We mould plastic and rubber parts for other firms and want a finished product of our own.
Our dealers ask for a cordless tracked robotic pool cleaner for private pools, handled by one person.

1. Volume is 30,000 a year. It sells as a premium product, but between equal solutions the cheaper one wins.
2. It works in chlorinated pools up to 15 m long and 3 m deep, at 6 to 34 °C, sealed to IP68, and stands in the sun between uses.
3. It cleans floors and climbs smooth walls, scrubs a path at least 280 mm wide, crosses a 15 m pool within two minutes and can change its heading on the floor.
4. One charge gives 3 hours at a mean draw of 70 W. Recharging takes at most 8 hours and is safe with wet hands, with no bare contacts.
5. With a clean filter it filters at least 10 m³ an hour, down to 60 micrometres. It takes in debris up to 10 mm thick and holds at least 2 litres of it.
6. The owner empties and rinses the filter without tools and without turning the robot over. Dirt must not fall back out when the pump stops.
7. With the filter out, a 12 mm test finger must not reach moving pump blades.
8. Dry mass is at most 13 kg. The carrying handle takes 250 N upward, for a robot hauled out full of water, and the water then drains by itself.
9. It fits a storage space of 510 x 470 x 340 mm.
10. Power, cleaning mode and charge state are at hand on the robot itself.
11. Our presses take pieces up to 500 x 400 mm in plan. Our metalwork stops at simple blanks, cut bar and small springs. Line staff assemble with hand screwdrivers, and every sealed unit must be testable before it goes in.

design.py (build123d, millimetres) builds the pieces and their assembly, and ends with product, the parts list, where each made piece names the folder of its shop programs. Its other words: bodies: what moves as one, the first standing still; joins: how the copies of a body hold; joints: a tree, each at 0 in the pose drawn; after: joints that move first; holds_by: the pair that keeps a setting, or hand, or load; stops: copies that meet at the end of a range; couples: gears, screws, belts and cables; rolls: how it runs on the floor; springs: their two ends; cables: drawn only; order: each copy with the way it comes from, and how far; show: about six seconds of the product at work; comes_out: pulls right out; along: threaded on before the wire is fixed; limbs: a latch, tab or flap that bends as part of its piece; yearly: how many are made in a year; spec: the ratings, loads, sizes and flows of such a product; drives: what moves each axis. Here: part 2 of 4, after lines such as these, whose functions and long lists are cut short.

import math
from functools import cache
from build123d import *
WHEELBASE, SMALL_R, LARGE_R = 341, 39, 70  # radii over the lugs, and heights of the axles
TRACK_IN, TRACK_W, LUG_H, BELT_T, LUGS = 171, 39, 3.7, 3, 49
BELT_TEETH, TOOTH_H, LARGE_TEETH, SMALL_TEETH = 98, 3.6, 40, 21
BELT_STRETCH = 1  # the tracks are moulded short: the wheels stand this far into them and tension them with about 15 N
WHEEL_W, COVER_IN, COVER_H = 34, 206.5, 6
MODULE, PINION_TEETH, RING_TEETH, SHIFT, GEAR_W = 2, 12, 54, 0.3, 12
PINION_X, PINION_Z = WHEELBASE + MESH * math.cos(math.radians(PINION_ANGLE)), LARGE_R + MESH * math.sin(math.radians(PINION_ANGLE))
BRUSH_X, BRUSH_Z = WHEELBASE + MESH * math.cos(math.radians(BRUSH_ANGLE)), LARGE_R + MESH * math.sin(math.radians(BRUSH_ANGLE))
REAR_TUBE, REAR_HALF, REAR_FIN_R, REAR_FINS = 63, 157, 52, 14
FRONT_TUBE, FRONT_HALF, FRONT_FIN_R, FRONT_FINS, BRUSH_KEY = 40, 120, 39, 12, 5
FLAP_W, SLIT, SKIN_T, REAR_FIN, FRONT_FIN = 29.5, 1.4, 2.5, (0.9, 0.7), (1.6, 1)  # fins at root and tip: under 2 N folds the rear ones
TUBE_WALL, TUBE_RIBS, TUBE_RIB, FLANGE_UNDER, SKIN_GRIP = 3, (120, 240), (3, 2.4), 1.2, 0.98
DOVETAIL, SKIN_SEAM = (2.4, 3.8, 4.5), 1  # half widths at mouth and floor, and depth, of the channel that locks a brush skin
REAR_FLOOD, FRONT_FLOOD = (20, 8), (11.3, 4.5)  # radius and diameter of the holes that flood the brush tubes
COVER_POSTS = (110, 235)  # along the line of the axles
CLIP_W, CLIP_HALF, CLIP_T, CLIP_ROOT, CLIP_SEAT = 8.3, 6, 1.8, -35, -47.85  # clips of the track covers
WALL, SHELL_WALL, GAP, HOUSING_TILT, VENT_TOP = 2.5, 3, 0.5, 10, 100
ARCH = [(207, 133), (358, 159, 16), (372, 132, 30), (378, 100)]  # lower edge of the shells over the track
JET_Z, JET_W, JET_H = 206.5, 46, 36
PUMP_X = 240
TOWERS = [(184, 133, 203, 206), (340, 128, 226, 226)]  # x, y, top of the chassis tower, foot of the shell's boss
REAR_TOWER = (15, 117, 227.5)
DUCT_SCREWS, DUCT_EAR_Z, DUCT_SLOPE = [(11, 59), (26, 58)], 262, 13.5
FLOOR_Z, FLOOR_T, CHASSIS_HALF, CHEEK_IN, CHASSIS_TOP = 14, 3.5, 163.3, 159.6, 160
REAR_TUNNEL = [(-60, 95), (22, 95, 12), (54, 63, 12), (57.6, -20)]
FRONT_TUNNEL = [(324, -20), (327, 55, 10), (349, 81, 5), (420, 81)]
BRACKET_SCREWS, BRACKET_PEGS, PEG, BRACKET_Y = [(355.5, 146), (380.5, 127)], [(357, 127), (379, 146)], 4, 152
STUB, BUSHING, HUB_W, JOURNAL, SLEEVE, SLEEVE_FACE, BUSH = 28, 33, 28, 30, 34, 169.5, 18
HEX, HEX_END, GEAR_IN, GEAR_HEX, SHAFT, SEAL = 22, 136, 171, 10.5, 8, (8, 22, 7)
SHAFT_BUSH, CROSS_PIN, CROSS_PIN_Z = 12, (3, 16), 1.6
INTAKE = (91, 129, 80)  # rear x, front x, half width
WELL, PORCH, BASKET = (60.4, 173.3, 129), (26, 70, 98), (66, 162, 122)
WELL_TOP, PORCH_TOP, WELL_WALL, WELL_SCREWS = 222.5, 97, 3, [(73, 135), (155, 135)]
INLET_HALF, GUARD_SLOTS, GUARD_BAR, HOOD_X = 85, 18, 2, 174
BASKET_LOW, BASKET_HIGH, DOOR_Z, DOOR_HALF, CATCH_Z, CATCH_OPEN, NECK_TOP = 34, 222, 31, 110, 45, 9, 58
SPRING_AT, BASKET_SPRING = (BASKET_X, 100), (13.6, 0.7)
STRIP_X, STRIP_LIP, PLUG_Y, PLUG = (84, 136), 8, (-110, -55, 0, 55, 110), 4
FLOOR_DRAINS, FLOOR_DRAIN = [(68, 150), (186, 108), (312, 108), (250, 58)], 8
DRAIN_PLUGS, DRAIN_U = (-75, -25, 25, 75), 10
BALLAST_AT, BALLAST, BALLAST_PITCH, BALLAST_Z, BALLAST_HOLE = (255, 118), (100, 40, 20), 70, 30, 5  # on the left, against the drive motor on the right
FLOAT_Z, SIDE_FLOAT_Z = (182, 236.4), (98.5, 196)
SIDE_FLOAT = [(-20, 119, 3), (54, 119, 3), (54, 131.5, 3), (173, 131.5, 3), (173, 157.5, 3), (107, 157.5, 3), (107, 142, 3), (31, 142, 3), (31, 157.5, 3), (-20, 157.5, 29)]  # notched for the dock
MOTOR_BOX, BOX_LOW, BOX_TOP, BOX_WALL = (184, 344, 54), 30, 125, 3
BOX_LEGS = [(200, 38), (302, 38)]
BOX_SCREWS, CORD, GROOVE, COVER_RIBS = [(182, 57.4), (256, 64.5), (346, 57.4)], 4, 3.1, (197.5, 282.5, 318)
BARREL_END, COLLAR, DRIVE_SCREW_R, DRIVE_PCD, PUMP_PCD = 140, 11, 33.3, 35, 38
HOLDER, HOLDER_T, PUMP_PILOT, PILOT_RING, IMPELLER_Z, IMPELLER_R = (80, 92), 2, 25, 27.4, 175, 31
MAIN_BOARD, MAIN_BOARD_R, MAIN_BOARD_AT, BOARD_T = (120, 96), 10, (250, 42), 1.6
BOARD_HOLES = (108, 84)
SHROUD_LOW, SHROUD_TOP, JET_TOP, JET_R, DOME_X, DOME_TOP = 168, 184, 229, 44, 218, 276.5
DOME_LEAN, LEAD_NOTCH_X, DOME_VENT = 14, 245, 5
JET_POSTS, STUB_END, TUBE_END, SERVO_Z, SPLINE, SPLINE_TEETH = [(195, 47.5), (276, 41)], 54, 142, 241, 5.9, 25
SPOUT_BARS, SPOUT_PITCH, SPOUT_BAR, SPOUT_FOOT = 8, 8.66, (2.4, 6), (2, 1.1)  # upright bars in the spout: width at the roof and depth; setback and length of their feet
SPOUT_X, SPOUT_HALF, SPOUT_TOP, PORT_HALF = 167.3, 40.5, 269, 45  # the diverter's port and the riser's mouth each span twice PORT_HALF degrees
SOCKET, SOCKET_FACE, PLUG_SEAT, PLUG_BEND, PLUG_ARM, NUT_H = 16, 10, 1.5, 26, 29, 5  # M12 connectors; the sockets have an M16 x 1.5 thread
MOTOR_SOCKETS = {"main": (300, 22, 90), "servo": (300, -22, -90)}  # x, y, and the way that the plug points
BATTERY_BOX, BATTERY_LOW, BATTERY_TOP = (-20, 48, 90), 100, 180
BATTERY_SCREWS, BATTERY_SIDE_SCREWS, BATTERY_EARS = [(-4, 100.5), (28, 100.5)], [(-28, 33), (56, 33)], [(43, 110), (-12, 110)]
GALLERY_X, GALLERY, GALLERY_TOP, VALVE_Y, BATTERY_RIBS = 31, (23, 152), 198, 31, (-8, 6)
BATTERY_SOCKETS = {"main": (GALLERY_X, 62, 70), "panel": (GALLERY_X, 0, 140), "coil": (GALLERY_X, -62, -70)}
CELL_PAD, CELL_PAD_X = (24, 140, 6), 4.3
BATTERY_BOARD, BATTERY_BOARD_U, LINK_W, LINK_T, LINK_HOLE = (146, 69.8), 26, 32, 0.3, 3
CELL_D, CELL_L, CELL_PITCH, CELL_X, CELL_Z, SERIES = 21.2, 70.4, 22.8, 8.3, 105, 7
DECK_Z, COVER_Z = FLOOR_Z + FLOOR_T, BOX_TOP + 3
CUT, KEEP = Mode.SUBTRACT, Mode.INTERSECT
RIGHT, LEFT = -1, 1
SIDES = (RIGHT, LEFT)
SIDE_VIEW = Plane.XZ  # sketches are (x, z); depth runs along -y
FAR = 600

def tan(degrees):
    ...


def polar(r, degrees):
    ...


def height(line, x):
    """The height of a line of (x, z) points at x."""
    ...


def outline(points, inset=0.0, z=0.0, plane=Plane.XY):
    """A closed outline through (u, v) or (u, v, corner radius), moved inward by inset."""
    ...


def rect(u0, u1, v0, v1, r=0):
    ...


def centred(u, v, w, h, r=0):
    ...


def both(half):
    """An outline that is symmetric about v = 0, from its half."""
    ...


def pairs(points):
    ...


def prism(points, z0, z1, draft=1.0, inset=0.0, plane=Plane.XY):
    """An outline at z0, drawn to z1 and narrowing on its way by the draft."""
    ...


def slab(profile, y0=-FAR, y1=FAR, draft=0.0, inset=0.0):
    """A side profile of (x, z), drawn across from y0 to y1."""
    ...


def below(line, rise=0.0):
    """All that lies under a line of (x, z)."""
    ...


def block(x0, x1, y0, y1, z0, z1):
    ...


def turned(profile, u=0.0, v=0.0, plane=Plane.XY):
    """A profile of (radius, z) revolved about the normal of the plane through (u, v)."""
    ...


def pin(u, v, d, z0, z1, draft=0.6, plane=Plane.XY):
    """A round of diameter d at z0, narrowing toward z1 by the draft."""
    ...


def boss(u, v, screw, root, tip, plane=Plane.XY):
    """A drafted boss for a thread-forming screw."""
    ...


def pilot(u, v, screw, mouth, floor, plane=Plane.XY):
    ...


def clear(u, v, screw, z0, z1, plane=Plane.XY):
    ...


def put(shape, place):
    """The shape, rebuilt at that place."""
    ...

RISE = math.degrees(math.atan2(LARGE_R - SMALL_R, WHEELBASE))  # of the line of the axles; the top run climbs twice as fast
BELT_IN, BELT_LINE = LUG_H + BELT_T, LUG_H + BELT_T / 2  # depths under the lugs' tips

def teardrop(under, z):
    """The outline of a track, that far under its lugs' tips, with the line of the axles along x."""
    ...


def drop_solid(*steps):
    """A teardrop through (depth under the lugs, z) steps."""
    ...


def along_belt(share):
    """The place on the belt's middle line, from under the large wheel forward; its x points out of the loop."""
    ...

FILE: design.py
@cache
def make_track():
    lug = Face(outline(both([(BELT_LINE - 0.5, 0), (BELT_LINE, 0.5), (BELT_LINE, 1.8, 1), (BELT_T / 2 + 0.5, 3.2, 2), (0.8, 5.4), (0, 5.4)])))  # a grooved crest, blended into the belt
    tooth = Face(outline([(0, -2.7), (-BELT_T / 2 - TOOTH_H, -1.3), (-BELT_T / 2 - TOOTH_H, 1.3), (0, 2.7)]))
    with BuildPart() as track:
        with BuildSketch():
            add(Face(teardrop(LUG_H, 0), [teardrop(BELT_IN, 0)]))
            add([along_belt((k + 0.25) / LUGS) * lug for k in range(LUGS)])
        extrude(amount=TRACK_W)
        add(drop_solid((-1, -1), (-1, TRACK_W - 7), (LUG_H - 0.5, TRACK_W + 0.2)), mode=KEEP)  # the lugs run out toward the cover
        with BuildSketch():
            add([along_belt(k / BELT_TEETH) * tooth for k in range(BELT_TEETH)])
        extrude(amount=WHEEL_W)
    return track.part


@cache
def make_track_cover():
    edge, reach, inside = BELT_IN + 0.5, CHASSIS_HALF - COVER_IN - 0.7, COVER_H - SHELL_WALL
    tip, barb, room = CLIP_SEAT - 4.6, CLIP_HALF + 0.85, 2 * (CLIP_HALF - CLIP_T)
    clip = [(CLIP_HALF, CLIP_ROOT), (CLIP_HALF, CLIP_SEAT), (barb, CLIP_SEAT - 0.85), (barb, CLIP_SEAT - 1.35), (CLIP_HALF - 0.6, tip)]
    with BuildPart() as cover:
        add(drop_solid((edge, 0), (edge + 0.1, 3.6), (edge + 7, COVER_H)))
        add(drop_solid((edge + 2.6, 0), (edge + 2.7, 1.4), (edge + 7.4, inside)), mode=CUT)
        add([prism(rect(50, 265, y - 0.9, y + 0.9), inside, -3, 0.6) for y in (-CLIP_HALF, CLIP_HALF)])
        for x in COVER_POSTS:  # forked clips that let go at a firm pull, and steadying posts
            add(prism(centred(x, 0, 12.4, 14.6, 1.5), inside, CLIP_ROOT, 0.6))
            add(prism([(-y, z) for y, z in clip[::-1]] + clip, x - 6, x + 6, 0, plane=Plane.YZ) & prism(centred(x, 0, CLIP_W, 20), CLIP_ROOT, tip, 0.6))
            add(prism(centred(x, 0, room + 0.4, room + 0.4), tip - 1, inside, 0.6), mode=CUT)
            for y in (-16, 16):
                add(pin(x + 12, y, 13, inside, reach))
                add(pin(x + 12, y, 9.2, reach, inside), mode=CUT)
    return cover.part


def flap_edges(half):
    """Where the flaps of a fin begin and end: a narrower or wider one in the middle, whole ones outward."""
    count = int(half / FLAP_W)
    return sorted(side * (half - k * FLAP_W) for k in range(count + 1) for side in SIDES if half - k * FLAP_W > 5) if half % FLAP_W > 5 else sorted(side * (half - k * FLAP_W) for k in range(count) for side in SIDES)


def dovetail(d):
    """The channel along a brush tube of diameter d."""
    mouth, floor, deep = DOVETAIL
    return both([(d / 2 + 1, mouth), (d / 2 - deep, floor)])


def keel(d):
    """The wall round that channel, inside the tube."""
    return rect(d / 2 - DOVETAIL[2] - 2.4, d / 2 - 1.5, -DOVETAIL[1] - 2.2, DOVETAIL[1] + 2.2)


def folded_fin(root, tip, thick, off):
    """A fin along x, off degrees from straight down, that bends where it meets the floor and lies on it."""
    way, reach = math.copysign(1, off), (SMALL_R - 0.1) / math.cos(math.radians(off))
    along, up, side = Vector(*polar(1, way * 90 - off)), Vector(*polar(1, 180 - off)), way * thick[0] / 2
    knee = lambda v, rise: (reach + (rise - v * up.Y) / up.X, v)
    end = Vector(reach, 0) + along * (tip - reach + 1)
    return [(root - 1, -side), (*knee(-side, 0), 4), tuple(end)[:2], tuple(end + up * thick[1])[:2], (*knee(side, thick[1]), 3.2), (root - 1, side)]


def brush_skin(tube, half, tip, fins, thick, floor=None):
    """A finned mat that is wrapped round its tube; the lips along its two edges lock in the tube's channel, between the adaptors."""
    root, edges = tube / 2 + SKIN_T, flap_edges(half)
    with BuildPart() as skin:
        Cylinder(root, 2 * half)
        for angle in (360 * (k + 0.5) / fins - 180 for k in range(fins)):
            folds = floor is not None and polar(tip, angle - floor)[0] > SMALL_R
            fin = folded_fin(root, tip, thick, angle - floor) if folds else both([(tip, thick[1] / 2), (root - 1, thick[0] / 2)])
            add([put(prism(fin, a + SLIT / 2, b - SLIT / 2, 0), Rot(Z=angle)) for a, b in zip(edges, edges[1:])])
        Cylinder(SKIN_GRIP * tube / 2, 2 * half, mode=CUT)  # stretched over its tube
        add(prism(dovetail(tube), 2.3 - half, half - 2.3, 0, 0.1))
        add(block(0, tip, -SKIN_SEAM / 2, SKIN_SEAM / 2, -half, half), mode=CUT)
    return skin.part


@cache
def make_rear_brush_skin():
    return brush_skin(REAR_TUBE, REAR_HALF, REAR_FIN_R, REAR_FINS, REAR_FIN, -90 - SMALL_TURN)


@cache
def make_front_brush_skin():
    return brush_skin(FRONT_TUBE, FRONT_HALF, FRONT_FIN_R, FRONT_FINS, FRONT_FIN)


def tube_section(d):
    width, high = TUBE_RIB
    with BuildSketch(mode=Mode.PRIVATE) as section:
        Circle(d / 2)
        Circle(d / 2 - TUBE_WALL, mode=CUT)
        with Locations(*[Rot(Z=angle) * Pos(d / 2 - TUBE_WALL) for angle in TUBE_RIBS]):
            Rectangle(2 * high, width)
        add(Face(outline(keel(d))))
        add(Face(outline(dovetail(d))), mode=CUT)
    return section.sketch


def brush_tube(d, half):
    with BuildPart() as tube:  # extruded, with ribs that key it to its adaptors
        add(tube_section(d))
        extrude(amount=half - 2, both=True)
    return tube.part


def make_rear_brush_tube():
    return brush_tube(REAR_TUBE, REAR_HALF)


def make_front_brush_tube():
    return brush_tube(FRONT_TUBE, FRONT_HALF)


def hexagon(across):
    return [polar(across / math.sqrt(3), 60 * k) for k in range(6)]


def tube_plug(d, flood):
    """Flange and spigot of a brush adaptor, with six holes that let water into the tube and the air out; the tube ends at z = 0."""
    bore = d / 2 - TUBE_WALL - 0.05  # play for the cement
    plug = turned([(0, WALL), (d / 2 - FLANGE_UNDER, WALL), (d / 2 - FLANGE_UNDER, 0), (bore, 0), (bore - 0.17, -12), (bore - 0.8, -13), (bore - 2.4, -13), (bore - 2.6, 0), (0, 0)])
    slot = prism(centred(bore - 1, 0, 6, TUBE_RIB[0] + 0.2), 0, -14, -0.6)
    holes = [pin(*polar(flood[0], 30 + 60 * k), flood[1], -1, WALL + 1, 0) for k in range(6)]
    return plug.cut(prism(keel(d), 0, -14, -0.6, -0.1), *[put(slot, Rot(Z=angle)) for angle in TUBE_RIBS], *holes)


@cache
def make_rear_adaptor():
    floor = HEX_END - REAR_HALF + 2
    with BuildPart() as adaptor:
        add(tube_plug(REAR_TUBE, REAR_FLOOD))
        add([prism(hexagon(HEX + 5.2), 0, floor - WALL, 0.6), boss(0, 0, 4.2, floor, floor - 14)])
        add([prism(hexagon(HEX + 0.2), 3, floor, 0.6), pilot(0, 0, 4.2, floor, floor - 15)], mode=CUT)
    return adaptor.part


@cache
def make_front_adaptor():
    shoulder, end = GEAR_IN - FRONT_HALF + 2, GEAR_IN + GEAR_W - FRONT_HALF + 1.7
    collar = BRACKET_Y - 0.5 - FRONT_HALF + 2
    with BuildPart() as adaptor:
        add(tube_plug(FRONT_TUBE, FRONT_FLOOD))
        add(turned([(0, 0), (8.2, 0), (7.9, collar), (7, collar), (6.8, shoulder), (0, shoulder)]))
        add(prism(hexagon(GEAR_HEX), shoulder, end, 0.6))
        add([turned([(0, -1), (5.2, -1), (4.8, collar - 3), (4.2, collar - 1), (3.9, shoulder - 5), (0, shoulder - 5)]), pilot(0, 0, 4.2, end, shoulder - 6)], mode=CUT)
    return adaptor.part


def gear_outline(teeth, shift, tip, root, thinner, z):
    """Involute teeth between the radii root and tip, each flank that much inside its true place; one tooth points along x."""
    base = MODULE * teeth / 2 * math.cos(math.radians(20))
    involute = lambda a: math.tan(a) - a
    half = lambda r: math.degrees((math.pi / 2 + 2 * shift * tan(20)) / teeth + involute(math.radians(20)) - involute(math.acos(min(base / r, 1))) - thinner / r)
    foot, edges = max(root, base), []
    for k in range(teeth):
        at = lambda r, way, step=0: Vector(*polar(r, 360 * (k + step) / teeth + way * half(max(r, foot))), z)
        edges += [Edge.make_line(at(root, -1), at(foot, -1))] if foot > root else []
        edges += [Edge.make_three_point_arc(at(foot, -1), at((foot + tip) / 2, -1), at(tip, -1)), Edge.make_line(at(tip, -1), at(tip, 1)), Edge.make_three_point_arc(at(tip, 1), at((foot + tip) / 2, 1), at(foot, 1))]
        edges += [Edge.make_line(at(foot, 1), at(root, 1))] if foot > root else []
        edges.append(Edge.make_line(at(root, 1), at(root, -1, 1)))
    return Wire(edges)


def gear(teeth, tip, root, thinner, z0, z1):
    draft = abs(z1 - z0) * tan(0.6)
    return Solid.make_loft([gear_outline(teeth, SHIFT, tip, root, thinner, z0), gear_outline(teeth, SHIFT, tip - draft, root - draft, thinner + draft, z1)], True)


def small_gear():
    pitch = MODULE * PINION_TEETH / 2
    return gear(PINION_TEETH, pitch + MODULE * (1 + SHIFT), pitch - MODULE * (1.25 - SHIFT), 0.1, 0, GEAR_W)


def shaft_flat(d, flat, z0, z1, draft=0.0):
    """A shaft of diameter d with a flat toward +x."""
    return pin(0, 0, d, z0, z1, draft) & prism(rect(-d, flat - d / 2, -d, d), z0, z1, draft)


def shaft_seat(mouth, floor):
    """The drafted bore for a motor shaft, which is a close fit at its floor."""
    return shaft_flat(SHAFT + 0.02, SHAFT - 0.98, floor, mouth, -0.55)


@cache
def make_pinion():
    with BuildPart() as pinion:
        add(small_gear())
        add([shaft_seat(-1, GEAR_W - 2), clear(0, 0, 4, 0, GEAR_W + 1)], mode=CUT)
        with PolarLocations(0, 3, 30, 180):  # flutes in the bore core it out, and leave a rim of 3.9 mm under the teeth
            add(prism(centred(0, 0, 12.4, 2.6, 0.6), 0, GEAR_W - 2, 0.6), mode=CUT)
        add(prism(centred(0, 0, CROSS_PIN[0] + 0.1, CROSS_PIN[1] + 0.6), 0, CROSS_PIN_Z + CROSS_PIN[0] / 2 + 0.1, 0.6), mode=CUT)  # the cross pin carries the torque
    return pinion.part


@cache
def make_brush_gear():
    with BuildPart() as wheel:
        add(small_gear())
        add(put(prism(hexagon(GEAR_HEX + 0.12), 0, GEAR_W, 0.6), Rot(Z=BRUSH_KEY)), mode=CUT)
    return wheel.part


def wheel_teeth(r, count):
    """The ribs between which a track's teeth lie; a gap points along x."""
    tip, root = r - BELT_IN + BELT_STRETCH, r - BELT_IN - TOOTH_H - 1.6
    return [put(prism([(root, -2.1), (tip, -1.3), (tip, 1.3), (root, 2.1)], 0, WHEEL_W, 0.6), Rot(Z=360 * (k + 0.5) / count)) for k in range(count)]


@cache
def make_large_wheel():
    rim, pitch, web = LARGE_R - BELT_IN - TOOTH_H - 0.3, MODULE * RING_TEETH / 2, WHEEL_W - 9
    hub = BUSHING / 2 + 0.2
    with BuildPart() as wheel:
        add(turned([(0, -2), (rim + 5.6, -2), (rim + 5.6, 0), (rim, 0), (rim - 0.35, WHEEL_W), (rim - 2.6, WHEEL_W), (rim - 2.7, web + WALL), (hub + 3, web + WALL), (hub + 2.9, HUB_W), (0, HUB_W)]))
        add(wheel_teeth(LARGE_R, LARGE_TEETH))
        add(gear(RING_TEETH, pitch + MODULE * (1.25 + SHIFT), pitch - MODULE * (0.8 - SHIFT), -0.25, -2, web), mode=CUT)  # contact ratio 1.4, and 1.1 with all the play of the bearings
        add(turned([(0, 0), (hub + 2.5, 0), (hub + 2.8, web), (0, web)]))
        add(turned([(0, -1), (hub + 0.35, -1), (hub, HUB_W + 1), (0, HUB_W + 1)]), mode=CUT)
        with PolarLocations(0, 4):
            add(prism([(10, 26, 4), (26, 10, 4), (49, 10, 2), (38, 38, 24), (10, 49, 2)], web - 1, web + 4, 0), mode=CUT)  # between the four spokes
    return wheel.part


@cache
def make_small_wheel():
    rim, journal = SMALL_R - BELT_IN - TOOTH_H - 0.3, REAR_HALF + 1 - TRACK_IN
    end = HEX_END - TRACK_IN
    with BuildPart() as wheel:
        add(turned([(0, journal), (JOURNAL / 2 - 0.6, journal), (JOURNAL / 2 - 0.14, journal + 0.6), (JOURNAL / 2, 0), (rim - 4, 0), (rim - 3.9, -2), (rim + 6, -2), (rim + 6, 0), (rim, 0), (rim - 0.35, WHEEL_W), (0, WHEEL_W)]))
        add(wheel_teeth(SMALL_R, SMALL_TEETH))
        add(prism(hexagon(HEX), journal, end, 0.6))
        add(turned([(0, WHEEL_W), (rim - 2.4, WHEEL_W), (rim - 2.75, WALL), (JOURNAL / 2 - 2.6, WALL), (JOURNAL / 2 - 2.8, journal + WALL), (0, journal + WALL)]), mode=CUT)
        add([prism(hexagon(HEX - 5), journal + WALL, end + 3, 0.6), clear(0, 0, 4.2, end - 1, 0)], mode=CUT)
    return wheel.part


@cache
def make_wheel_bushing():
    length = HUB_W + 0.4
    with BuildPart() as bushing:
        add(turned([(STUB / 2 + 0.15, -2.4), (BUSHING / 2 + 4, -2.4), (BUSHING / 2 + 4, -0.4), (BUSHING / 2 + 0.3, -0.4), (BUSHING / 2 - 0.02, length - 0.6), (BUSHING / 2 - 0.5, length), (STUB / 2 - 0.2, length)]))
        add([block(x * (STUB / 2 - 2.6), x * STUB / 2, -1.4, 1.4, length - 3, length) for x in SIDES])  # lugs in the stub's grooves
    return bushing.part


@cache
def make_wheel_disc():
    with BuildPart() as disc:
        Cylinder(BUSHING / 2 + 3.2, WALL, align=(Align.CENTER, Align.CENTER, Align.MIN))
        add(turned([(6.5, 0), (STUB / 2 - 3.2, 0), (STUB / 2 - 3.4, -2), (STUB / 2 - 5, -2)]))
        add(clear(0, 0, 4.8, -1, 4), mode=CUT)
    return disc.part


def plain_bush(bore, outside, length):
    with BuildPart() as bush:  # flange on z = 0, keyed by a rib
        add(turned([(bore / 2 + (length + 1) * tan(0.7), 1), (outside / 2 + 2, 1), (outside / 2 + 2, 0), (outside / 2, 0), (outside / 2 - 0.1, 0.5 - length), (outside / 2 - 0.5, -length), (bore / 2, -length)]))
        add(block(outside / 2 - 1, outside / 2 + 1, -1.4, 1.4, -2.8, 0))
    return bush.part


def bush_seat(outside, length):
    return turned([(0, 0), (outside / 2 + 0.13, 0), (outside / 2 + 0.02, -length), (0, -length)]).fuse(block(0, outside / 2 + 4, -1.5, 1.5, -3, 0))


@cache
def make_wheel_sleeve():
    return plain_bush(JOURNAL + 0.3, SLEEVE, 10)


@cache
def make_shaft_bush():
    return plain_bush(SHAFT + 0.2, SHAFT_BUSH, 9)


@cache
def make_brush_bush():
    return plain_bush(14.3, BUSH, 6)


@cache
def make_right_bracket():
    top = FRONT_TUNNEL[-1][1]
    with BuildPart() as bracket:
        add(slab([(BRUSH_X - 13, BRUSH_Z - 13, 12), (BRUSH_X + 13, BRUSH_Z - 13, 12), (BRUSH_X + 16, top), (BRUSH_X - 16, top)]) & prism(rect(0, FAR, -BRACKET_Y - 3.4, -BRACKET_Y + 0.4), top, 20, 0.55))
        add(pin(BRUSH_X, BRUSH_Z, BUSH + 5.4, BRACKET_Y + 1, BRACKET_Y + 6, 0.6, SIDE_VIEW))
        add(prism(rect(BRUSH_X - 16.5, BRUSH_X + 17, -BRACKET_Y - 3.4, -FRONT_HALF - 2), top - 3, top, 0))
        add([turned([(0, top), (PEG / 2, top), (PEG / 2, top + 2.4), (PEG / 2 - 0.6, top + 3), (0, top + 3)], x, -y) for x, y in BRACKET_PEGS])  # they set the mesh of the brush gear
        add(put(bush_seat(BUSH, 8), flank(RIGHT, BRUSH_X, BRACKET_Y + 6, BRUSH_Z, 90)), mode=CUT)
        add([clear(x, -y, 4.2, top - 5, top + 1) for x, y in BRACKET_SCREWS], mode=CUT)
    return bracket.part


def make_left_bracket():
    with BuildPart() as bracket:
        add(make_right_bracket())
        mirror(about=Plane.XZ, mode=Mode.REPLACE)
    return bracket.part


def flank(side, x, y, z, angle=0.0):
    """A place on one side with z outward, turned by angle as seen from the right."""
    return Plane((x, side * y, z), x_dir=(1, 0, 0), z_dir=(0, side, 0)).location * Rot(Z=-side * angle)


# ---------------------------------------------------------------- chassis

def chassis_body(t=0.0):
    return prism(both([(-29, 0, 900), (-24, CHASSIS_HALF, 33), (384, CHASSIS_HALF, 18), (397, 0, 450)]), CHASSIS_TOP + t, FLOOR_Z + t, 0.6, t)


def tunnels(t=0.0):
    """The arches over the two brushes, grown by t."""
    return [slab([*REAR_TUNNEL, (-60, -20)], inset=-t), slab([*FRONT_TUNNEL, (420, -20)], inset=-t)]


def chassis_room(t):
    return chassis_body(t).cut(*tunnels(t))


def tower(x, y, foot, top):
    """A hollow tower with a screw's seat at its top: the solid, and its core."""
    return pin(x, y, 15.5 + 2 * (top - foot) * tan(0.6), foot, top), pin(x, y, 10.5 + 2 * (top - foot + 20) * tan(0.6), foot - 20, top - 3)


def post(x, y, foot, top):
    """A hollow post that ends in a screw boss: the solid, and its core."""
    wide = 6.5 + (top - foot) * tan(0.6)
    return (turned([(0, foot), (wide, foot), (6.5, top - 17), (4.6, top - 14), (4.4, top), (0, top)], x, y).cut(pilot(x, y, 4.2, top, top - 14)),
            turned([(0, foot - 20), (wide - 2.2, foot - 20), (4, top - 18), (2.5, top - 16.5), (0, top - 16.5)], x, y))


def chassis_towers():
    return ([tower(x, y, FLOOR_Z + 1 if x < 300 else 52, top) for x, y, top, _ in pairs(TOWERS)]
            + [post(x, y, 90, top) for x, y, top in pairs([REAR_TOWER])] + [post(x, y, 90 if x < 0 else 68, BATTERY_TOP - 3) for x, y in pairs(BATTERY_EARS)])


def cradle(x, y, d, z, way=0):
    """A chamfered seat for a boss of diameter d that stands at z; with a way, only its half toward that side."""
    ring = turned([(d / 2 + 0.15, z - 1), (d / 2 + 2.1, z - 1), (d / 2 + 2.1, z + 2.5), (d / 2 + 1, z + 2.5), (d / 2 + 0.15, z + 1.5)], x, y)
    return ring & block(x - d, x + d, y, y + math.copysign(d, way), z - 1, z + 3) if way else ring


def cover_posts():
    return [(x, SMALL_R + z) for x, z in (polar(along, RISE) for along in COVER_POSTS)]


def drain_plane():
    """The outside of the sloping wall behind the basket: u runs down the slope, the normal into the tub."""
    (x0, z0, _), (x1, z1, _) = REAR_TUNNEL[1:3]
    return Plane((x0, 0, z0), x_dir=(x1 - x0, 0, z1 - z0), z_dir=(z0 - z1, 0, x1 - x0))


def flank_holes(side):
    """Holes for the clips of the track cover and, on the right, the seat of the drive shaft's bush."""
    holes = [put(prism(centred(0, 0, CLIP_W + 0.6, 2 * CLIP_HALF + 0.4), 1, -8, 0.6), flank(side, x, CHASSIS_HALF, z, RISE)) for x, z in cover_posts()]
    return holes + [put(bush_seat(SHAFT_BUSH, 12), shaft_bush_place())] * (side == RIGHT)


def shaft_bush_place():
    return flank(RIGHT, PINION_X, SLEEVE_FACE, PINION_Z, 90)


def intake_slot():
    x0, x1, half = INTAKE
    return prism(rect(x0, x1, -half, half, 3), FLOOR_Z - 1, DOOR_Z, 1, -0.3)


def chassis_rim():
    return [(-90, 106), (100, 106), (207, 130), (209, height(ARCH, 209) - 0.6), *[(p[0] - 0.4, p[1] - 0.6, *p[2:]) for p in ARCH[1:]], (460, ARCH[-1][1] - 0.6)]

@cache
def make_chassis():
    roof, deck = FRONT_TUNNEL[-1][1], FLOOR_Z + FLOOR_T
    outside = CHASSIS_HALF - 0.3
    with BuildPart() as tub:
        add(chassis_body() & below(chassis_rim()))
        add(chassis_room(FLOOR_T), mode=CUT)
        add([solid for solid, _ in chassis_towers()])
        add([boss(x, y, 4.2, roof + 1, roof + 14) for x, y in pairs(BRACKET_SCREWS)])
        add(tunnels(), mode=CUT)
        for side in SIDES:  # cheeks that carry the wheels and keep the brush bushes in
            cheeks = [slab([(58, FLOOR_Z + 0.5), (56, 66), (26, 96), (22, 80), (6, 63), (-22, 61, 20), (-22, 17, 20)], side * 158, side * outside), slab([(323, BRUSH_Z + 8.4), (BRUSH_X + 8, BRUSH_Z + 8.4, 4), (BRUSH_X + 12, roof + 2), (323, roof + 2)], side * 158, side * outside)]
            add([cheek.cut(prism(rect(-90, 430, -CHEEK_IN, CHEEK_IN), 0, 100, 0.6)) for cheek in cheeks])
            small, large = flank(side, 0, SLEEVE_FACE, SMALL_R, 90), flank(side, WHEELBASE, TRACK_IN, LARGE_R)
            add(put(pin(0, 0, SLEEVE + 5.6, -7, 0), small))
            add(put(bush_seat(SLEEVE, 12), small), mode=CUT)
            end = HUB_W + 0.4
            add(put(turned([(0, -9), (STUB / 2 + 1.2, -9), (STUB / 2 + 1.1, -2.4), (STUB / 2 + 0.08, -2.4), (STUB / 2 - 0.28, end), (0, end)]), large))
            add(put(turned([(5.4, -8), (STUB / 2 - 3.1, -8), (STUB / 2 - 2.7, end), (5, end)]), large), mode=CUT)
            add([put(s, large) for s in (pilot(0, 0, 4.8, end, -8), block(7, 16, -1.5, 1.5, end - 3, end), block(-7, -16, -1.5, 1.5, end - 3, end))], mode=CUT)
        add(put(pin(0, 0, SHAFT_BUSH + 5.6, -8, 0), shaft_bush_place()))
        add([hole for side in SIDES for hole in flank_holes(side)], mode=CUT)
        x0, x1, half = INTAKE
        add(prism(rect(x0, x1, -half, half, 3), deck - 1, DOOR_Z, 1, -2.8))
        add(intake_slot(), mode=CUT)
        add([pin(x, y, BASKET_SPRING[0] - 2 * BASKET_SPRING[1] + 0.4, deck - 1, deck + 6) for x, y in pairs([SPRING_AT])])
        add([pin(x, y, 7, deck + 7, deck) for x, y in pairs([SPRING_AT])], mode=CUT)
        room = 0.25 - (BASKET_HIGH - deck + 1) * tan(0.6)  # guides of the basket
        add([prism(centred(x, y, 2.6, 6), deck - 1, 56, 0.6) for x, y in pairs([(BASKET[0] + 9.5, BASKET[2] + room + 3), (BASKET[1] - 9.5, BASKET[2] + room + 3)])])
        add([prism(centred(x, y, 5, 2.6), deck - 1, 56, 0.6) for x, y in pairs([(BASKET[0] - room - 2.5, BASKET[2] - 10), (BASKET[1] + room + 2.5, BASKET[2] - 10)])])
        add([prism(rect(x, 323, y - 1, y + 1), deck - 1, deck + 6, 1) for x, y in pairs([(196, 139), (179, 72), (179, 92)])])  # floor ribs
        add(prism(centred(WELL[1] - 2.2, 0, 2.2, 200), deck - 1, deck + 6, 1))  # backs the foot of the filter well against the suction
        add([clear(x, y, 4.2, FLOOR_Z - 1, deck + 1) for x, y in pairs(WELL_SCREWS)], mode=CUT)
        add([prism(centred(x, y, 14, 2.4), REAR_TUNNEL[0][1] + 1, BATTERY_LOW, 0) for x, y in pairs([(-6, 60)])])  # the battery box rests on these
        add([pin(x, y, 15, deck - 1, deck + 3) for x, y in pairs(BOX_LEGS)])
        add([cradle(x, y, 8.8, deck + 3, RIGHT) for x, y in pairs(BOX_LEGS)] + [cradle(x, -y, 9.1, deck, RIGHT) for x, y in WELL_SCREWS])  # pilots of motor box and filter well
        x, y, top, _ = TOWERS[1]  # pilots of the shell: a round seat on the right, and on the left one that is open across
        add([cradle(x, -y, 10, top), cradle(x, y, 10, top).cut(prism(centred(x, y, 10.3, 20), top, top + 3, -1))])
        add([pin(x, y, FLOOR_DRAIN, FLOOR_Z - 1, deck + 1, 0) for x, y in pairs(FLOOR_DRAINS)], mode=CUT)  # they flood and drain the tub outside the filter well
        add([s for x, y in pairs(BOX_LEGS) for s in (pin(x, y, 9.6, FLOOR_Z - 1, deck), clear(x, y, 4.2, FLOOR_Z, deck + 4))], mode=CUT)
        add([boss(x, y, 4.2, deck - 1, BALLAST_Z) for x, y in ballast_screws()])
        add([pilot(x, y, 4.2, BALLAST_Z, deck - 0.5) for x, y in ballast_screws()], mode=CUT)
        add([pilot(x, y, 4.2, roof - 1, roof + 12) for x, y in pairs(BRACKET_SCREWS)], mode=CUT)
        for side in SIDES:  # a hole and a slot for the pegs of each bracket
            near, far = (Vector(x, side * y, roof) for x, y in BRACKET_PEGS)
            add([pin(near.X, near.Y, PEG + 0.1, roof - 1, roof + FLOOR_T + 1, 0), prism(centred(0, 0, PEG + 1, PEG + 0.1, 1.5), -1, FLOOR_T + 1, 0, plane=Plane(far, x_dir=far - near, z_dir=(0, 0, 1)))], mode=CUT)
        add([core for _, core in chassis_towers()], mode=CUT)
        add([prism(centred(x, y, 5.8, 6.6, 2.8), top - 4, top + 1, 0) for x, y, top, _ in pairs(TOWERS)], mode=CUT)  # slots take up the scatter of the shell's bosses
        add([pin(x, y, PLUG + 0.2, FLOOR_Z - 1, deck + 1, 0) for x in STRIP_X for y in PLUG_Y], mode=CUT)
        add([prism(centred(43, y, 13, 13, 1), 60, 95, 0) for y in range(-80, 81, 16)], mode=CUT)  # drain grid
        add([prism(centred(drain_plane().from_local_coords((DRAIN_U, 0, FLOOR_T / 2)).X, y, 5.2, PLUG + 0.2, 2), 80, 99, 0) for y in DRAIN_PLUGS], mode=CUT)
        add([prism(rect(-29.6 + abs(y) * 0.03, -26.6 + abs(y) * 0.03, y - 1.1, y + 1.1), 106, 90, 0.6) for y in range(-84, 85, 4)])  # ribbed skirt behind the rear vent
        add(prism(both([(-28.2, 0), (-25.7, 86), (-23.5, 86), (-26, 0)]), 96, 90, 0.6))
    return tub.part


def ballast_screws():
    return [(BALLAST_AT[0] + way * BALLAST_PITCH / 2, BALLAST_AT[1]) for way in SIDES]


@cache
def make_ballast():
    with BuildPart() as bar:
        Box(*BALLAST, align=(Align.CENTER, Align.CENTER, Align.MIN))
        with GridLocations(BALLAST_PITCH, 0, 2, 1):
            Cylinder(BALLAST_HOLE / 2, 3 * BALLAST[2], mode=CUT)
    return bar.part


def plug(u, v, wall):
    """A barbed rubber plug that stands on z = 0 and is pulled through a wall."""
    return turned([(0, -0.5), (PLUG / 2, -0.5), (PLUG / 2, wall), (PLUG / 2 + 0.7, wall), (PLUG / 2 + 0.7, wall + 0.5), (1.2, wall + 3), (0, wall + 3)], u, v)


@cache
def make_suction_strip():
    edges, reach = flap_edges(PLUG_Y[-1] + 30), (STRIP_X[1] - STRIP_X[0]) / 2 - 0.2
    lip = lambda middle: [(middle - 0.6, -2), (middle + 0.6, -2), (middle + 0.4, -STRIP_LIP), (middle - 0.4, -STRIP_LIP)]
    with BuildPart() as strip:  # its thin lip stays 6 mm off the floor and is slit into flaps, which twigs and pebbles fold
        add(slab(rect(-6, 6, -2, 0), edges[0], edges[-1]))
        add([slab(lip(0), a + SLIT / 2, b - SLIT / 2) for a, b in zip(edges, edges[1:])])
        for end in (edges[0], edges[-1]):  # the wings of the two strips meet, and close the ends of the suction chamber
            add([block(-6, reach, end - math.copysign(8, end), end + math.copysign(3, end), -2, 0), prism(lip(end + math.copysign(1.3, end)), 0, reach, 0, plane=Plane.YZ)])
        add([plug(0, y, FLOOR_T) for y in PLUG_Y])
    return strip.part


@cache
def make_drain_flap():
    with BuildPart() as flap:
        add(prism(rect(5.5, 39.5, -92, 92, 3), -1.5, 0, 0))
        add([plug(DRAIN_U, y, FLOOR_T) for y in DRAIN_PLUGS])
    return flap.part


@cache
def make_float():
    x, y, top, _ = TOWERS[1]
    with BuildPart() as foam:  # pushed over the front towers; its lift bears on the shell
        add(prism(rect(x - 24, x + 26, -y - 4, y + 4, 14), FLOAT_Z[0], FLOAT_Z[1], 1))
        add([pin(x, side * y, 15.2 + 2 * (top - FLOAT_Z[0]) * tan(0.6), *FLOAT_Z) for side in SIDES], mode=CUT)
    return foam.part


@cache
def make_side_float():
    x, y, _ = REAR_TOWER
    half = (SIDE_FLOAT_Z[1] - SIDE_FLOAT_Z[0]) / 2
    with BuildPart() as foam:  # pushed over a rear post; the same piece, turned over, serves the other side
        add([prism(SIDE_FLOAT, 0, half, 1), pin(x, y, 25, 0, half, 1)])
        add(pin(x, y, 14.2, 0, half, -0.7), mode=CUT)
        mirror(about=Plane.XY)
    return foam.part



def box_plan(box, r):
    return rect(box[0], box[1], -box[2], box[2], r)


def seal_rim(plan, top, screws):
    """The rim of a sealed box: a channel for a 4 mm O-ring, and the bosses of its lid's screws, each (x, y, size)."""
    rim = prism(plan, top, top - 5.6, 1, -7.2).fuse(*[boss(x, y, d, top, top - 13) for x, y, d in screws])
    return rim.cut(prism(plan, top, top - GROOVE, 0, -5.2).cut(prism(plan, top, top - GROOVE, 0)), *[pilot(x, y, d, top, top - 14) for x, y, d in screws])


def box_lid(plan, top, screws, lip):
    lid = prism(plan, top, top + 3, 0, -7.2).fuse(*[pin(x, y, 2.4 * d, top, top + 3, 0) for x, y, d in screws], prism(plan, top, top - lip, 1, 3.3).cut(prism(plan, top - lip, top, 1, 5.3)))
    return lid.cut(*[clear(x, y, d, top - 1, top + 4) for x, y, d in screws])


def sized(points, screw):
    return [(x, y, screw) for x, y in pairs(points)]


def battery_lid_screws():
    return sized(BATTERY_SCREWS, 4.2) + sized(BATTERY_SIDE_SCREWS, 2.9)


def laid_ring(plan):
    """An O-ring laid in its channel, before the lid squeezes it."""
    path = outline(plan, -2.6, CORD / 2)
    with BuildPart() as ring:
        with BuildSketch(Plane(path @ 0, z_dir=path % 0)):
            Circle(CORD / 2)
        sweep(path=path)
    return ring.part


def make_motor_box_ring():
    return laid_ring(box_plan(MOTOR_BOX, 16))


def motor_box_body(t=0.0):
    return prism(box_plan(MOTOR_BOX, 16), BOX_TOP + t, BOX_LOW + t, 1, t) & slab([(150, 0), (318, 0), (321, 55, 8), (348, 89), (348, 150), (150, 150)], inset=t)


def drive_place(y):
    """On the drive's axis, with z toward the right flank."""
    return flank(RIGHT, PINION_X, y, PINION_Z)


def drive_screws():
    return [polar(DRIVE_SCREW_R, a) for a in (0, 120, 240)]


def board_holes():
    return [(u * BOARD_HOLES[0] / 2, v * BOARD_HOLES[1] / 2) for u in SIDES for v in SIDES]


@cache
def make_motor_box():
    plan, wall = box_plan(MOTOR_BOX, 16), Plane(drive_place(MOTOR_BOX[2]))
    with BuildPart() as box:
        add(motor_box_body())
        add(seal_rim(plan, BOX_TOP, sized(BOX_SCREWS, 4.2)))
        add([pin(0, 0, 60.6, -8, COLLAR, 0.6, wall), *[boss(u, v, 4.2, -12, COLLAR, wall) for u, v in drive_screws()]])
        add([boss(x, y, 4.2, BOX_LOW + 1, FLOOR_Z + FLOOR_T + 3) for x, y in pairs(BOX_LEGS)])
        add(motor_box_body(BOX_WALL), mode=CUT)
        add([turned([(0, -14), (24.6, -14), (24.8, 0), (27.65, 0), (27.75, COLLAR - 1), (28.3, COLLAR), (0, COLLAR)], plane=wall), *[pilot(u, v, 4.2, COLLAR, 0, wall) for u, v in drive_screws()]], mode=CUT)
        add([pilot(x, y, 4.2, FLOOR_Z, BOX_LOW + 1.1) for x, y in pairs(BOX_LEGS)], mode=CUT)
        add([boss(MAIN_BOARD_AT[0] + u, v, 2.9, BOX_LOW + 2, MAIN_BOARD_AT[1]) for u, v in board_holes()])
        add([pilot(MAIN_BOARD_AT[0] + u, v, 2.9, MAIN_BOARD_AT[1], BOX_LOW + 3.5) for u, v in board_holes()], mode=CUT)
    return box.part


@cache
def make_drive_housing():
    face, nose = BARREL_END - MOTOR_BOX[2], BARREL_END - MOTOR_BOX[2] + 3 + 2 * SEAL[2] + 0.5
    with BuildPart() as housing:  # z = 0 on the motor box's wall
        add(turned([(0, -2), (24.1, -2), (24.35, -1), (24.5, COLLAR), (30.3, COLLAR), (30.3, COLLAR + 3), (25, COLLAR + 3), (24.2, face + 3), (14, face + 3), (13.8, nose), (0, nose)]))
        add([pin(u, v, 10, COLLAR, COLLAR + 3, 0) for u, v in drive_screws()])
        add(turned([(0, -2), (22.2, -2), (21.2, face), (4.5, face), (4.5, face + 3), (SEAL[1] / 2 - 0.18, face + 3), (SEAL[1] / 2 - 0.03, nose - 0.5), (SEAL[1] / 2 + 0.4, nose), (0, nose)]), mode=CUT)
        add([clear(u, v, 4.2, 0, COLLAR + 4) for u, v in drive_screws()], mode=CUT)
        with PolarLocations(DRIVE_PCD / 2, 4, 45):
            add(pin(0, 0, 3.3, face - 1, face + 4, 0), mode=CUT)
    return housing.part


def make_drive_ring():
    with BuildPart() as ring:  # squeezed between spigot and collar
        with Locations((0, 0, CORD / 2 + 0.2)):
            Torus(26.05, CORD / 2)
    return ring.part


def make_shaft_seal():
    r, h, w = SEAL[0] / 2, (SEAL[1] - SEAL[0]) / 2, SEAL[2]
    case = [(0.93, 0), (1, 0.1), (1, 0.9), (0.93, 1), (0.76, 1), (0.72, 0.95), (0.72, 0.28)]
    lip = [(0.3, 0.28), (0.25, 0.42), (0.36, 0.6), (0.36, 0.88), (0.23, 0.95), (0, 0.72), (0.205, 0.28), (0.22, 0)]
    with BuildPart() as seal:
        add(turned([(r + a * h, b * w) for a, b in case] + [(r + a * w, b * w) for a, b in lip]))
    return seal.part


def motor_case(d, length, pcd, thread, pilot_d=0):
    """A round motor with its face on z = 0."""
    with BuildPart() as case:
        add(turned([(0, -length), (d / 2 - 1.5, -length), (d / 2, 1.5 - length), (d / 2, -0.5), (d / 2 - 0.5, 0), (0, 0)]))
        if pilot_d:
            add(pin(0, 0, pilot_d, 0, 2, 0))
        add(block(-7, 7, d / 2 - 12, d / 2 - 6, -length - 3, -length))  # socket for phases and Hall sensors
        add(pin(0, 0, SHAFT + 0.1, -20, 3, 0), mode=CUT)
        with PolarLocations(pcd / 2, 4, 45):
            add(pin(0, 0, thread, -8, 0, 0), mode=CUT)
    return case.part


def motor_shaft(length, flat, tapped):
    with BuildPart() as shaft:
        add([pin(0, 0, SHAFT, -19.9, length - flat, 0), shaft_flat(SHAFT, SHAFT - 1, length - flat, length)])
        add(pin(0, 0, 4, length - tapped, length, 0), mode=CUT)
    return shaft.part


DRIVE_SHAFT, DRIVE_TAPPED, PUMP_TAPPED = GEAR_IN + GEAR_W - 2 - BARREL_END, 6.6, 10
PUMP_FACE = BOX_TOP - HOLDER_T
PUMP_SHAFT = IMPELLER_Z + 8 - PUMP_FACE


def make_drive_motor():
    return motor_case(42, 102, DRIVE_PCD, 3)


def make_drive_shaft():
    with BuildPart() as shaft:  # ordered with its flat, tapped end and cross hole
        add(motor_shaft(DRIVE_SHAFT, GEAR_W - 2, DRIVE_TAPPED))
        add(pin(0, GEAR_IN + CROSS_PIN_Z - BARREL_END, CROSS_PIN[0], -SHAFT, SHAFT, 0, SIDE_VIEW), mode=CUT)
    return shaft.part


def make_pump_motor():
    return motor_case(57, 52, PUMP_PCD, 4, PUMP_PILOT)


def make_pump_shaft():
    return motor_shaft(PUMP_SHAFT, 16, PUMP_TAPPED)


def pump_screws():
    return [polar(PUMP_PCD / 2, 45 + 90 * k) for k in range(4)]


def holder_holes():
    """(u, v, diameter) in the pump motor's holder."""
    return [(0, 0, PILOT_RING + 0.1)] + [(u, v, 4.3) for u, v in pump_screws()]


def make_pump_holder():
    with BuildPart() as holder:  # bedded in thermal paste, it spreads the motor's 12 W over the wet cover: about 2 K/W
        with BuildSketch():
            RectangleRounded(*HOLDER, 6)
            for u, v, d in holder_holes():
                with Locations((u, v)):
                    Circle(d / 2, mode=CUT)
        extrude(amount=HOLDER_T)
    return holder.part


def socket_hole(x, y, seat):
    """The hole of an M12 bulkhead socket, whose flange seals on the underside of the wall."""
    return pin(x, y, SOCKET + 0.2, seat - 1, seat + 4, 0)


def jet_post_core(x, y):
    return turned([(0, BOX_TOP - 13), (5.3, BOX_TOP - 13), (4.5, SHROUD_TOP - 6), (3.8, SHROUD_TOP - 5), (3.5, JET_TOP - 20), (2, JET_TOP - 18), (0, JET_TOP - 18)], x, y)


def hood_plan(rear=HOOD_X):
    """The hood that gathers the water from the wide window of the filter well."""
    return both([(rear, INLET_HALF + 3), (202, INLET_HALF + 3, 20), (PUMP_X + 6, 30)])


@cache
def make_motor_cover():
    deck, seat, head = BOX_TOP + 3, SHROUD_TOP - WALL, JET_TOP - WALL
    with BuildPart() as cover:
        add(box_lid(box_plan(MOTOR_BOX, 16), BOX_TOP, sized(BOX_SCREWS, 4.2), 12))
        add(prism(hood_plan(HOOD_X + 0.6), BOX_TOP, deck, 0))  # floor of the hood
        add([clear(x, y, 4.2, BOX_TOP - 1, deck + 1) for x, y in pairs(BOX_SCREWS[:1])], mode=CUT)
        add([prism(centred(x, 0, 2.4, 2 * MOTOR_BOX[2] - 8), BOX_TOP + 1, BOX_TOP - 11.5, 1) for x in COVER_RIBS])  # ribs against the water's pressure
        add(pin(PUMP_X, 0, SEAL[1] + 6, deck - 1, deck + 2 * SEAL[2] + 0.5))
        add(turned([(0, BOX_TOP - 1), (4.5, BOX_TOP - 1), (4.5, deck), (SEAL[1] / 2 - 0.18, deck), (SEAL[1] / 2 - 0.03, deck + 2 * SEAL[2]), (SEAL[1] / 2 + 0.4, deck + 2 * SEAL[2] + 0.5), (0, deck + 2 * SEAL[2] + 0.5)], PUMP_X), mode=CUT)
        add(pin(PUMP_X, 0, PILOT_RING, BOX_TOP, PUMP_FACE + 0.2, 0))  # this ring centres the motor's pilot under the seals
        add(turned([(0, PUMP_FACE), (PUMP_PILOT / 2 + 0.6, PUMP_FACE), (PUMP_PILOT / 2 + 0.13, PUMP_FACE + 0.6), (PUMP_PILOT / 2 + 0.13, BOX_TOP + 0.4), (0, BOX_TOP + 0.4)], PUMP_X), mode=CUT)
        add([pin(PUMP_X + u, v, 1.2, BOX_TOP + 0.5, PUMP_FACE + 0.7, 3) for u, v in (polar(PUMP_PILOT / 2 + 0.55, a) for a in range(0, 360, 60))])  # crush ribs take up the play
        add([pin(PUMP_X + u, v, 4.3, BOX_TOP - 1, deck + 1, 0) for u, v in pump_screws()], mode=CUT)
        for x, y in pairs(JET_POSTS):
            add(turned([(0, deck - 1), (8, deck - 1), (7.4, seat), (6.2, seat), (5.8, head - 16), (4.6, head - 13), (4.4, head), (0, head)], x, y))
            add([jet_post_core(x, y), pilot(x, y, 4.2, head, head - 13)], mode=CUT)
        add([socket_hole(x, y, BOX_TOP) for x, y, _ in MOTOR_SOCKETS.values()], mode=CUT)
    return cover.part


def blade(drop=0.0):
    """One twisted blade of the impeller; with drop, all that lies under its middle."""
    sections = []
    for r, chord, pitch in ((6, 7, 35), (IMPELLER_R + 2, 18, 12)):
        rise = -chord * tan(pitch)  # it lifts the water when it turns anticlockwise, seen from above
        points = [(-chord - 0.4, -rise), (chord + 0.4, rise), (chord + 0.4, -drop), (-chord - 0.4, -drop)] if drop else [(-chord, -rise - 0.7), (0, -1.5), (chord, rise - 0.7), (chord, rise + 0.7), (0, 1.5), (-chord, -rise + 0.7)]
        sections.append(outline(points, 0, r, Plane.YZ))
    return Solid.make_loft(sections, True)


@cache
def make_impeller():
    with BuildPart() as impeller:
        with PolarLocations(0, 3):
            add(blade())
        Cylinder(IMPELLER_R, 40, mode=KEEP)
        add(turned([(0, -8), (7.9, -8), (8, 0), (7.9, 8.5), (6, 11), (0, 11)]))
        add([shaft_seat(-9, 8), clear(0, 0, 4, 0, 12)], mode=CUT)
    return impeller.part


def ears(z0, z1, r):
    """Lugs that reach from the jet housing's wall to the four posts."""
    return [prism(centred(x + (10 if x < PUMP_X else -10) * 0.45, y * 0.9, 2 * r + 9, 2 * r + abs(y) * 0.2, r), z0, z1, 0) for x, y in pairs(JET_POSTS)]


def jet_plan():
    return rect(DOME_X - JET_R, PUMP_X + JET_R, -JET_R, JET_R, JET_R - 0.5)


@cache
def make_shroud():
    seat, bore, foot = SHROUD_TOP - WALL, IMPELLER_R + 1, COVER_Z + 0.15
    throat = lambda low: pin(PUMP_X, 0, 2 * bore + 7, seat, low, 0.7)
    with BuildPart() as shroud:  # a hood from the window of the filter well to the impeller; the motor cover is its floor
        add([prism(jet_plan(), seat, SHROUD_TOP, 0), prism(hood_plan(), seat, SHROUD_TOP, 0), *ears(seat, SHROUD_TOP, 9)])
        add([throat(foot), prism(hood_plan(), seat, foot, 0.6)])
        add(prism(hood_plan(HOOD_X - 10), seat, foot, -0.6, 3).cut(throat(SHROUD_LOW)), mode=CUT)
        add(pin(PUMP_X, 0, 2 * bore, SHROUD_TOP, foot, -0.7), mode=CUT)
        add([pin(x, y, 13, seat, SHROUD_TOP, 0) for x, y in pairs(JET_POSTS)], mode=CUT)
    return shroud.part


def jet_port(grow, y0, y1, draft):
    return slab(centred(PUMP_X, JET_Z, JET_W, JET_H, 8), y0, y1, draft, -grow)


def servo_screws():
    return pairs([(PUMP_X - 14.65, 5), (PUMP_X + 34.85, 5)])  # standard servo ears, 49.5 x 10


def riser_plan():
    return both([(DOME_X - JET_R, SPOUT_HALF, 6), (PUMP_X - 34, SPOUT_HALF, 4), (PUMP_X - 20, SPOUT_HALF - 7.7)])


def spout_bars():
    """The y of each upright bar in the dome's spout."""
    return [(k - (SPOUT_BARS - 1) / 2) * SPOUT_PITCH for k in range(SPOUT_BARS)]


def riser_mouth():
    """The x at which the riser opens into the diverter's bore."""
    return PUMP_X - polar(JET_R - 2.6, PORT_HALF)[0]


@cache
def make_jet_housing():
    lid, bore = JET_TOP - WALL, JET_R - 2.6
    with BuildPart() as housing:
        add([pin(PUMP_X, 0, 2 * JET_R - 0.2, lid, SHROUD_TOP), prism(riser_plan(), lid, SHROUD_TOP, 0.6)])
        add([prism(jet_plan(), lid, JET_TOP, 0), *ears(lid, JET_TOP, 5), prism(rect(SPOUT_X, DOME_X, -SPOUT_HALF, SPOUT_HALF, 1), lid, JET_TOP, 0)])
        add([jet_port(WALL, side * 30, side * STUB_END, 0.6) for side in SIDES])
        add(pin(PUMP_X, 0, 2 * bore, SHROUD_TOP - 1, lid), mode=CUT)
        add([jet_port(0, side * (STUB_END + 1), side * 20, 0.6) for side in SIDES], mode=CUT)
        riser = prism(riser_plan(), JET_TOP + 1, SHROUD_TOP + WALL, 0.6, WALL - 0.1) & prism(rect(150, riser_mouth(), -JET_R, JET_R), JET_TOP + 1, SHROUD_TOP, 0.6)
        add(riser, mode=CUT)  # 2500 square millimetres
        add([prism(rect(SPOUT_X + SPOUT_FOOT[0] - 0.3, SPOUT_X + SPOUT_BAR[1] + 0.7, y - 1, y + 1), JET_TOP + 1, JET_TOP - SPOUT_FOOT[1] - 0.3, 0.6) for y in spout_bars()], mode=CUT)  # grooves for the feet of the dome's bars
        add([boss(x, y, 2.9, JET_TOP - 1, SERVO_Z - 2.5) for x, y in servo_screws()])
        add([pin(PUMP_X, 0, 11.4, lid - 1, JET_TOP + 1, 0), *[pilot(x, y, 2.9, SERVO_Z, JET_TOP) for x, y in servo_screws()], *[clear(x, y, 4.2, lid - 1, JET_TOP + 1) for x, y in pairs(JET_POSTS)]], mode=CUT)
    return housing.part


def servo_spline(grow, z0, z1):
    """The 25-tooth spline of a standard servo."""
    return prism([polar((SPLINE + grow) / 2 - 0.25 * (k % 2), 180 * k / SPLINE_TEETH) for k in range(2 * SPLINE_TEETH)], z0, z1, 0)


def diverter_port():
    return prism(both([polar(r, 180 - PORT_HALF) for r in (JET_R - 8, JET_R + 20)]), SHROUD_TOP, JET_TOP - WALL, 0.6)


@cache
def make_diverter():
    top, r = JET_TOP - WALL - 0.6, JET_R - 3.2
    with BuildPart() as cup:  # as drawn, its port faces the riser
        add(turned([(0, top - 4), (5, top - 4), (5.5, top - WALL), (r - 2.8, top - WALL), (r - 2.3, SHROUD_TOP + 0.6), (r, SHROUD_TOP + 0.6), (r - 0.45, top), (5.5, top), (5.45, SERVO_Z - 11.8), (0, SERVO_Z - 11.8)]))
        add(diverter_port(), mode=CUT)
        add([servo_spline(0.06, SERVO_Z - 15.4, SERVO_Z), pin(0, 0, 3.4, top - 5, top + 1, 0)], mode=CUT)
    return cup.part


def make_servo():
    with BuildPart() as case:  # hangs output down; z = 0 on the ears' upper face
        add([prism(rect(-10.1, 30.3, -10, 10, 1), -10, 15.5, 0), prism(rect(-17.15, 37.35, -10, 10, 1.5), -2.5, 0, 0), pin(0, 0, 13, -11.4, -10, 0)])
        add([pin(0, 0, 6.1, -12, -6, 0), *[pin(x - PUMP_X, y, 3.4, -3, 1, 0) for x, y in servo_screws()]], mode=CUT)
    return case.part


def make_servo_output():
    with BuildPart() as output:
        add([pin(0, 0, SPLINE, -11.8, -6.1, 0), servo_spline(0, -15.4, -11.8)])
        add(pin(0, 0, 3, -16, -9, 0), mode=CUT)
    return output.part


def dome_body(t=0.0):
    r = JET_R - t

    def section(angle):
        half, rise = polar(r, angle)
        lean = DOME_LEAN * (1 - half / r)
        return outline(rect(DOME_X - lean - half, PUMP_X + half, -half, half, half - 0.5), 0.2, DOME_TOP - JET_R + rise / math.sin(math.radians(80)))

    crown = Solid.make_loft([outline(jet_plan(), t, JET_TOP - t), *(section(angle) for angle in range(10, 81, 10))])
    rows = [(SPOUT_X - 5, SPOUT_HALF, SPOUT_TOP), (DOME_X - 20, SPOUT_HALF, SPOUT_TOP), (DOME_X + 4, SPOUT_HALF - 10, SPOUT_TOP - 4)]
    spout = Solid.make_loft([outline([(-half, JET_TOP - 2 * t), (half, JET_TOP - 2 * t), (half - 0.7, top, 7), (0.7 - half, top, 7)], t, x, Plane.YZ) for x, half, top in rows], True)
    return crown.fuse(spout)


def behind_spout(gap=0.0):
    """All that lies behind the joint of spout and lid duct, which leans so that the duct swings clear."""
    return slab([(SPOUT_X - gap + rise * tan(DUCT_SLOPE), JET_TOP + rise) for rise in (-20, 100)] + [(-FAR, JET_TOP + 100), (-FAR, JET_TOP - 20)])


def lead_notch():
    """The way out for the servo's lead."""
    return prism(centred(LEAD_NOTCH_X, -JET_R, 5.2, 20), JET_TOP - 1, JET_TOP + 6, 3)


@cache
def make_dome():
    with BuildPart() as dome:
        add([dome_body(), *ears(JET_TOP, JET_TOP + WALL, 5)])
        partition = prism(centred(riser_mouth() + 1.8, 0, 2.4, 100), DOME_TOP, JET_TOP, 0.6)  # keeps the servo out of the pumped water
        add([dome_body(2.2).cut(partition), *[clear(x, y, 4.2, JET_TOP - 1, JET_TOP + 3) for x, y in pairs(JET_POSTS)]], mode=CUT)
        low, top, back, front = JET_TOP - SPOUT_FOOT[1], SPOUT_TOP - 1, SPOUT_X + SPOUT_FOOT[0], SPOUT_X + SPOUT_BAR[1]
        side = slab([(back, low), (front, low), (front + (top - low) * tan(DUCT_SLOPE), top), (SPOUT_X - 1, top), (SPOUT_X - 1, JET_TOP + 0.2), (back, JET_TOP + 0.2)])
        add([side & prism(rect(SPOUT_X - 5, DOME_X, y - SPOUT_BAR[0] / 2, y + SPOUT_BAR[0] / 2), SPOUT_TOP, low - 1, 0.6) for y in spout_bars()])  # they keep fingers from the impeller when the lid is open
        add([lead_notch(), behind_spout()], mode=CUT)
        add(pin(PUMP_X, 0, DOME_VENT, DOME_TOP - 4, DOME_TOP + 1, -1), mode=CUT)  # under the latch: lets the air out of the servo's room
    return dome.part


@cache
def make_side_tube():
    grip = WALL - (JET_R + 1 - 30) * tan(0.6) - 0.03
    with BuildPart() as tube:  # wedges on a stub of the jet housing
        add(slab(centred(0, 0, JET_W, JET_H, 8), JET_R + 1, TUBE_END, 0.6, -grip - 2))
        add(slab(centred(0, 0, JET_W, JET_H, 8), JET_R + 1, TUBE_END, 0.6, -grip), mode=CUT)
    return tube.part


def bare_board(w, h, r, holes=(), d=3.2):
    with BuildPart() as board:
        with BuildSketch():
            RectangleRounded(w, h, r)
            if holes:
                with Locations(*holes):
                    Circle(d / 2, mode=CUT)
        extrude(amount=BOARD_T)
    return board.part


def make_main_board():
    return bare_board(*MAIN_BOARD, MAIN_BOARD_R, board_holes())


# ---------------------------------------------------------------- battery, panel and charger dock

def battery_body(t=0.0):
    return prism(box_plan(BATTERY_BOX, 12), BATTERY_TOP + t, BATTERY_LOW + t, 1, t)


def make_battery_ring():
    return laid_ring(box_plan(BATTERY_BOX, 12))


def battery_ear(x, y):
    """A channel that hangs the battery box on a chassis post; it joins the rim over the rim's full height."""
    side, plan = math.copysign(1, y), box_plan(BATTERY_BOX, 12)
    ear = prism(rect(x - 8, x + 8, side * (BATTERY_BOX[2] - 6), y + side * 6, 3), BATTERY_TOP, BATTERY_TOP - 5.6, 1)
    room = prism(rect(x - 6, x + 6, y - side * 6, y + side * 10, 2), BATTERY_TOP - 3, BATTERY_TOP - 6, -1)
    core = prism(rect(x - 6, x + 6, 0, y), BATTERY_TOP - 3, BATTERY_TOP - 6, -1)
    return ear.cut(room.fuse(core), prism(plan, 0, FAR, 0, -6), clear(x, y, 4.2, 0, FAR), *[pin(u, v, 2 * d - 2, 0, FAR, 0) for u, v, d in battery_lid_screws()])


@cache
def make_battery_box():
    with BuildPart() as box:
        add([battery_body(), seal_rim(box_plan(BATTERY_BOX, 12), BATTERY_TOP, battery_lid_screws())])
        add([battery_ear(x, y) for x, y in pairs(BATTERY_EARS)])
        add(battery_body(BOX_WALL), mode=CUT)
        add([prism(centred(x, y, 2, 7), BATTERY_LOW + 2, CELL_Z + 6, 0.6) for x, y in pairs([(CELL_X + u * CELL_PITCH / 2, 84.2) for u in SIDES])])  # stops of the cell holder
        add([prism(centred(x, y, w, 2), BATTERY_LOW + 2, CELL_Z, 0) for x, y, w in pairs([(CELL_X - 24.1, 50, 3), (CELL_X + BATTERY_BOARD_U + 6.7, BATTERY_BOARD[0] / 2, 6)])])
    return box.part


def gallery(t=0.0):
    """The raised room in the battery lid for the sockets and the slack of their leads, t outside it."""
    return prism(centred(GALLERY_X, 0, *GALLERY, 4), BATTERY_TOP, GALLERY_TOP + t, 1, -t)


@cache
def make_battery_lid():
    top = BATTERY_TOP + 3
    with BuildPart() as lid:
        add([box_lid(box_plan(BATTERY_BOX, 12), BATTERY_TOP, battery_lid_screws(), 4), gallery(BOX_WALL)])
        add([prism(centred(x, 0, 2, 2 * BATTERY_BOX[2]), top - 1, top + 6, 1) for x in BATTERY_RIBS])
        add([gallery(), socket_hole(GALLERY_X, VALVE_Y, GALLERY_TOP), *[socket_hole(x, y, GALLERY_TOP) for x, y, _ in BATTERY_SOCKETS.values()]], mode=CUT)
    return lid.part


def make_cell_pad():
    with BuildPart() as pad:  # stuck on the pack; under the lid it holds the pack down and takes up cells of 70.2 to 70.9 mm, squeezed by 25 to 37 %
        with BuildSketch():
            RectangleRounded(*CELL_PAD[:2], 3)
        extrude(amount=CELL_PAD[2])
    return pad.part


def cell_spots():
    return [(u * CELL_PITCH / 2, (k - SERIES // 2) * CELL_PITCH) for k in range(SERIES) for u in SIDES]


def make_cell():
    with BuildPart() as cell:  # IEC size 21700, plus end up
        add(turned([(0, 0), (CELL_D / 2 - 0.5, 0), (CELL_D / 2, 0.5), (CELL_D / 2, CELL_L - 1), (CELL_D / 2 - 0.5, CELL_L - 0.5), (5, CELL_L - 0.5), (4.6, CELL_L), (0, CELL_L)]))
    return cell.part
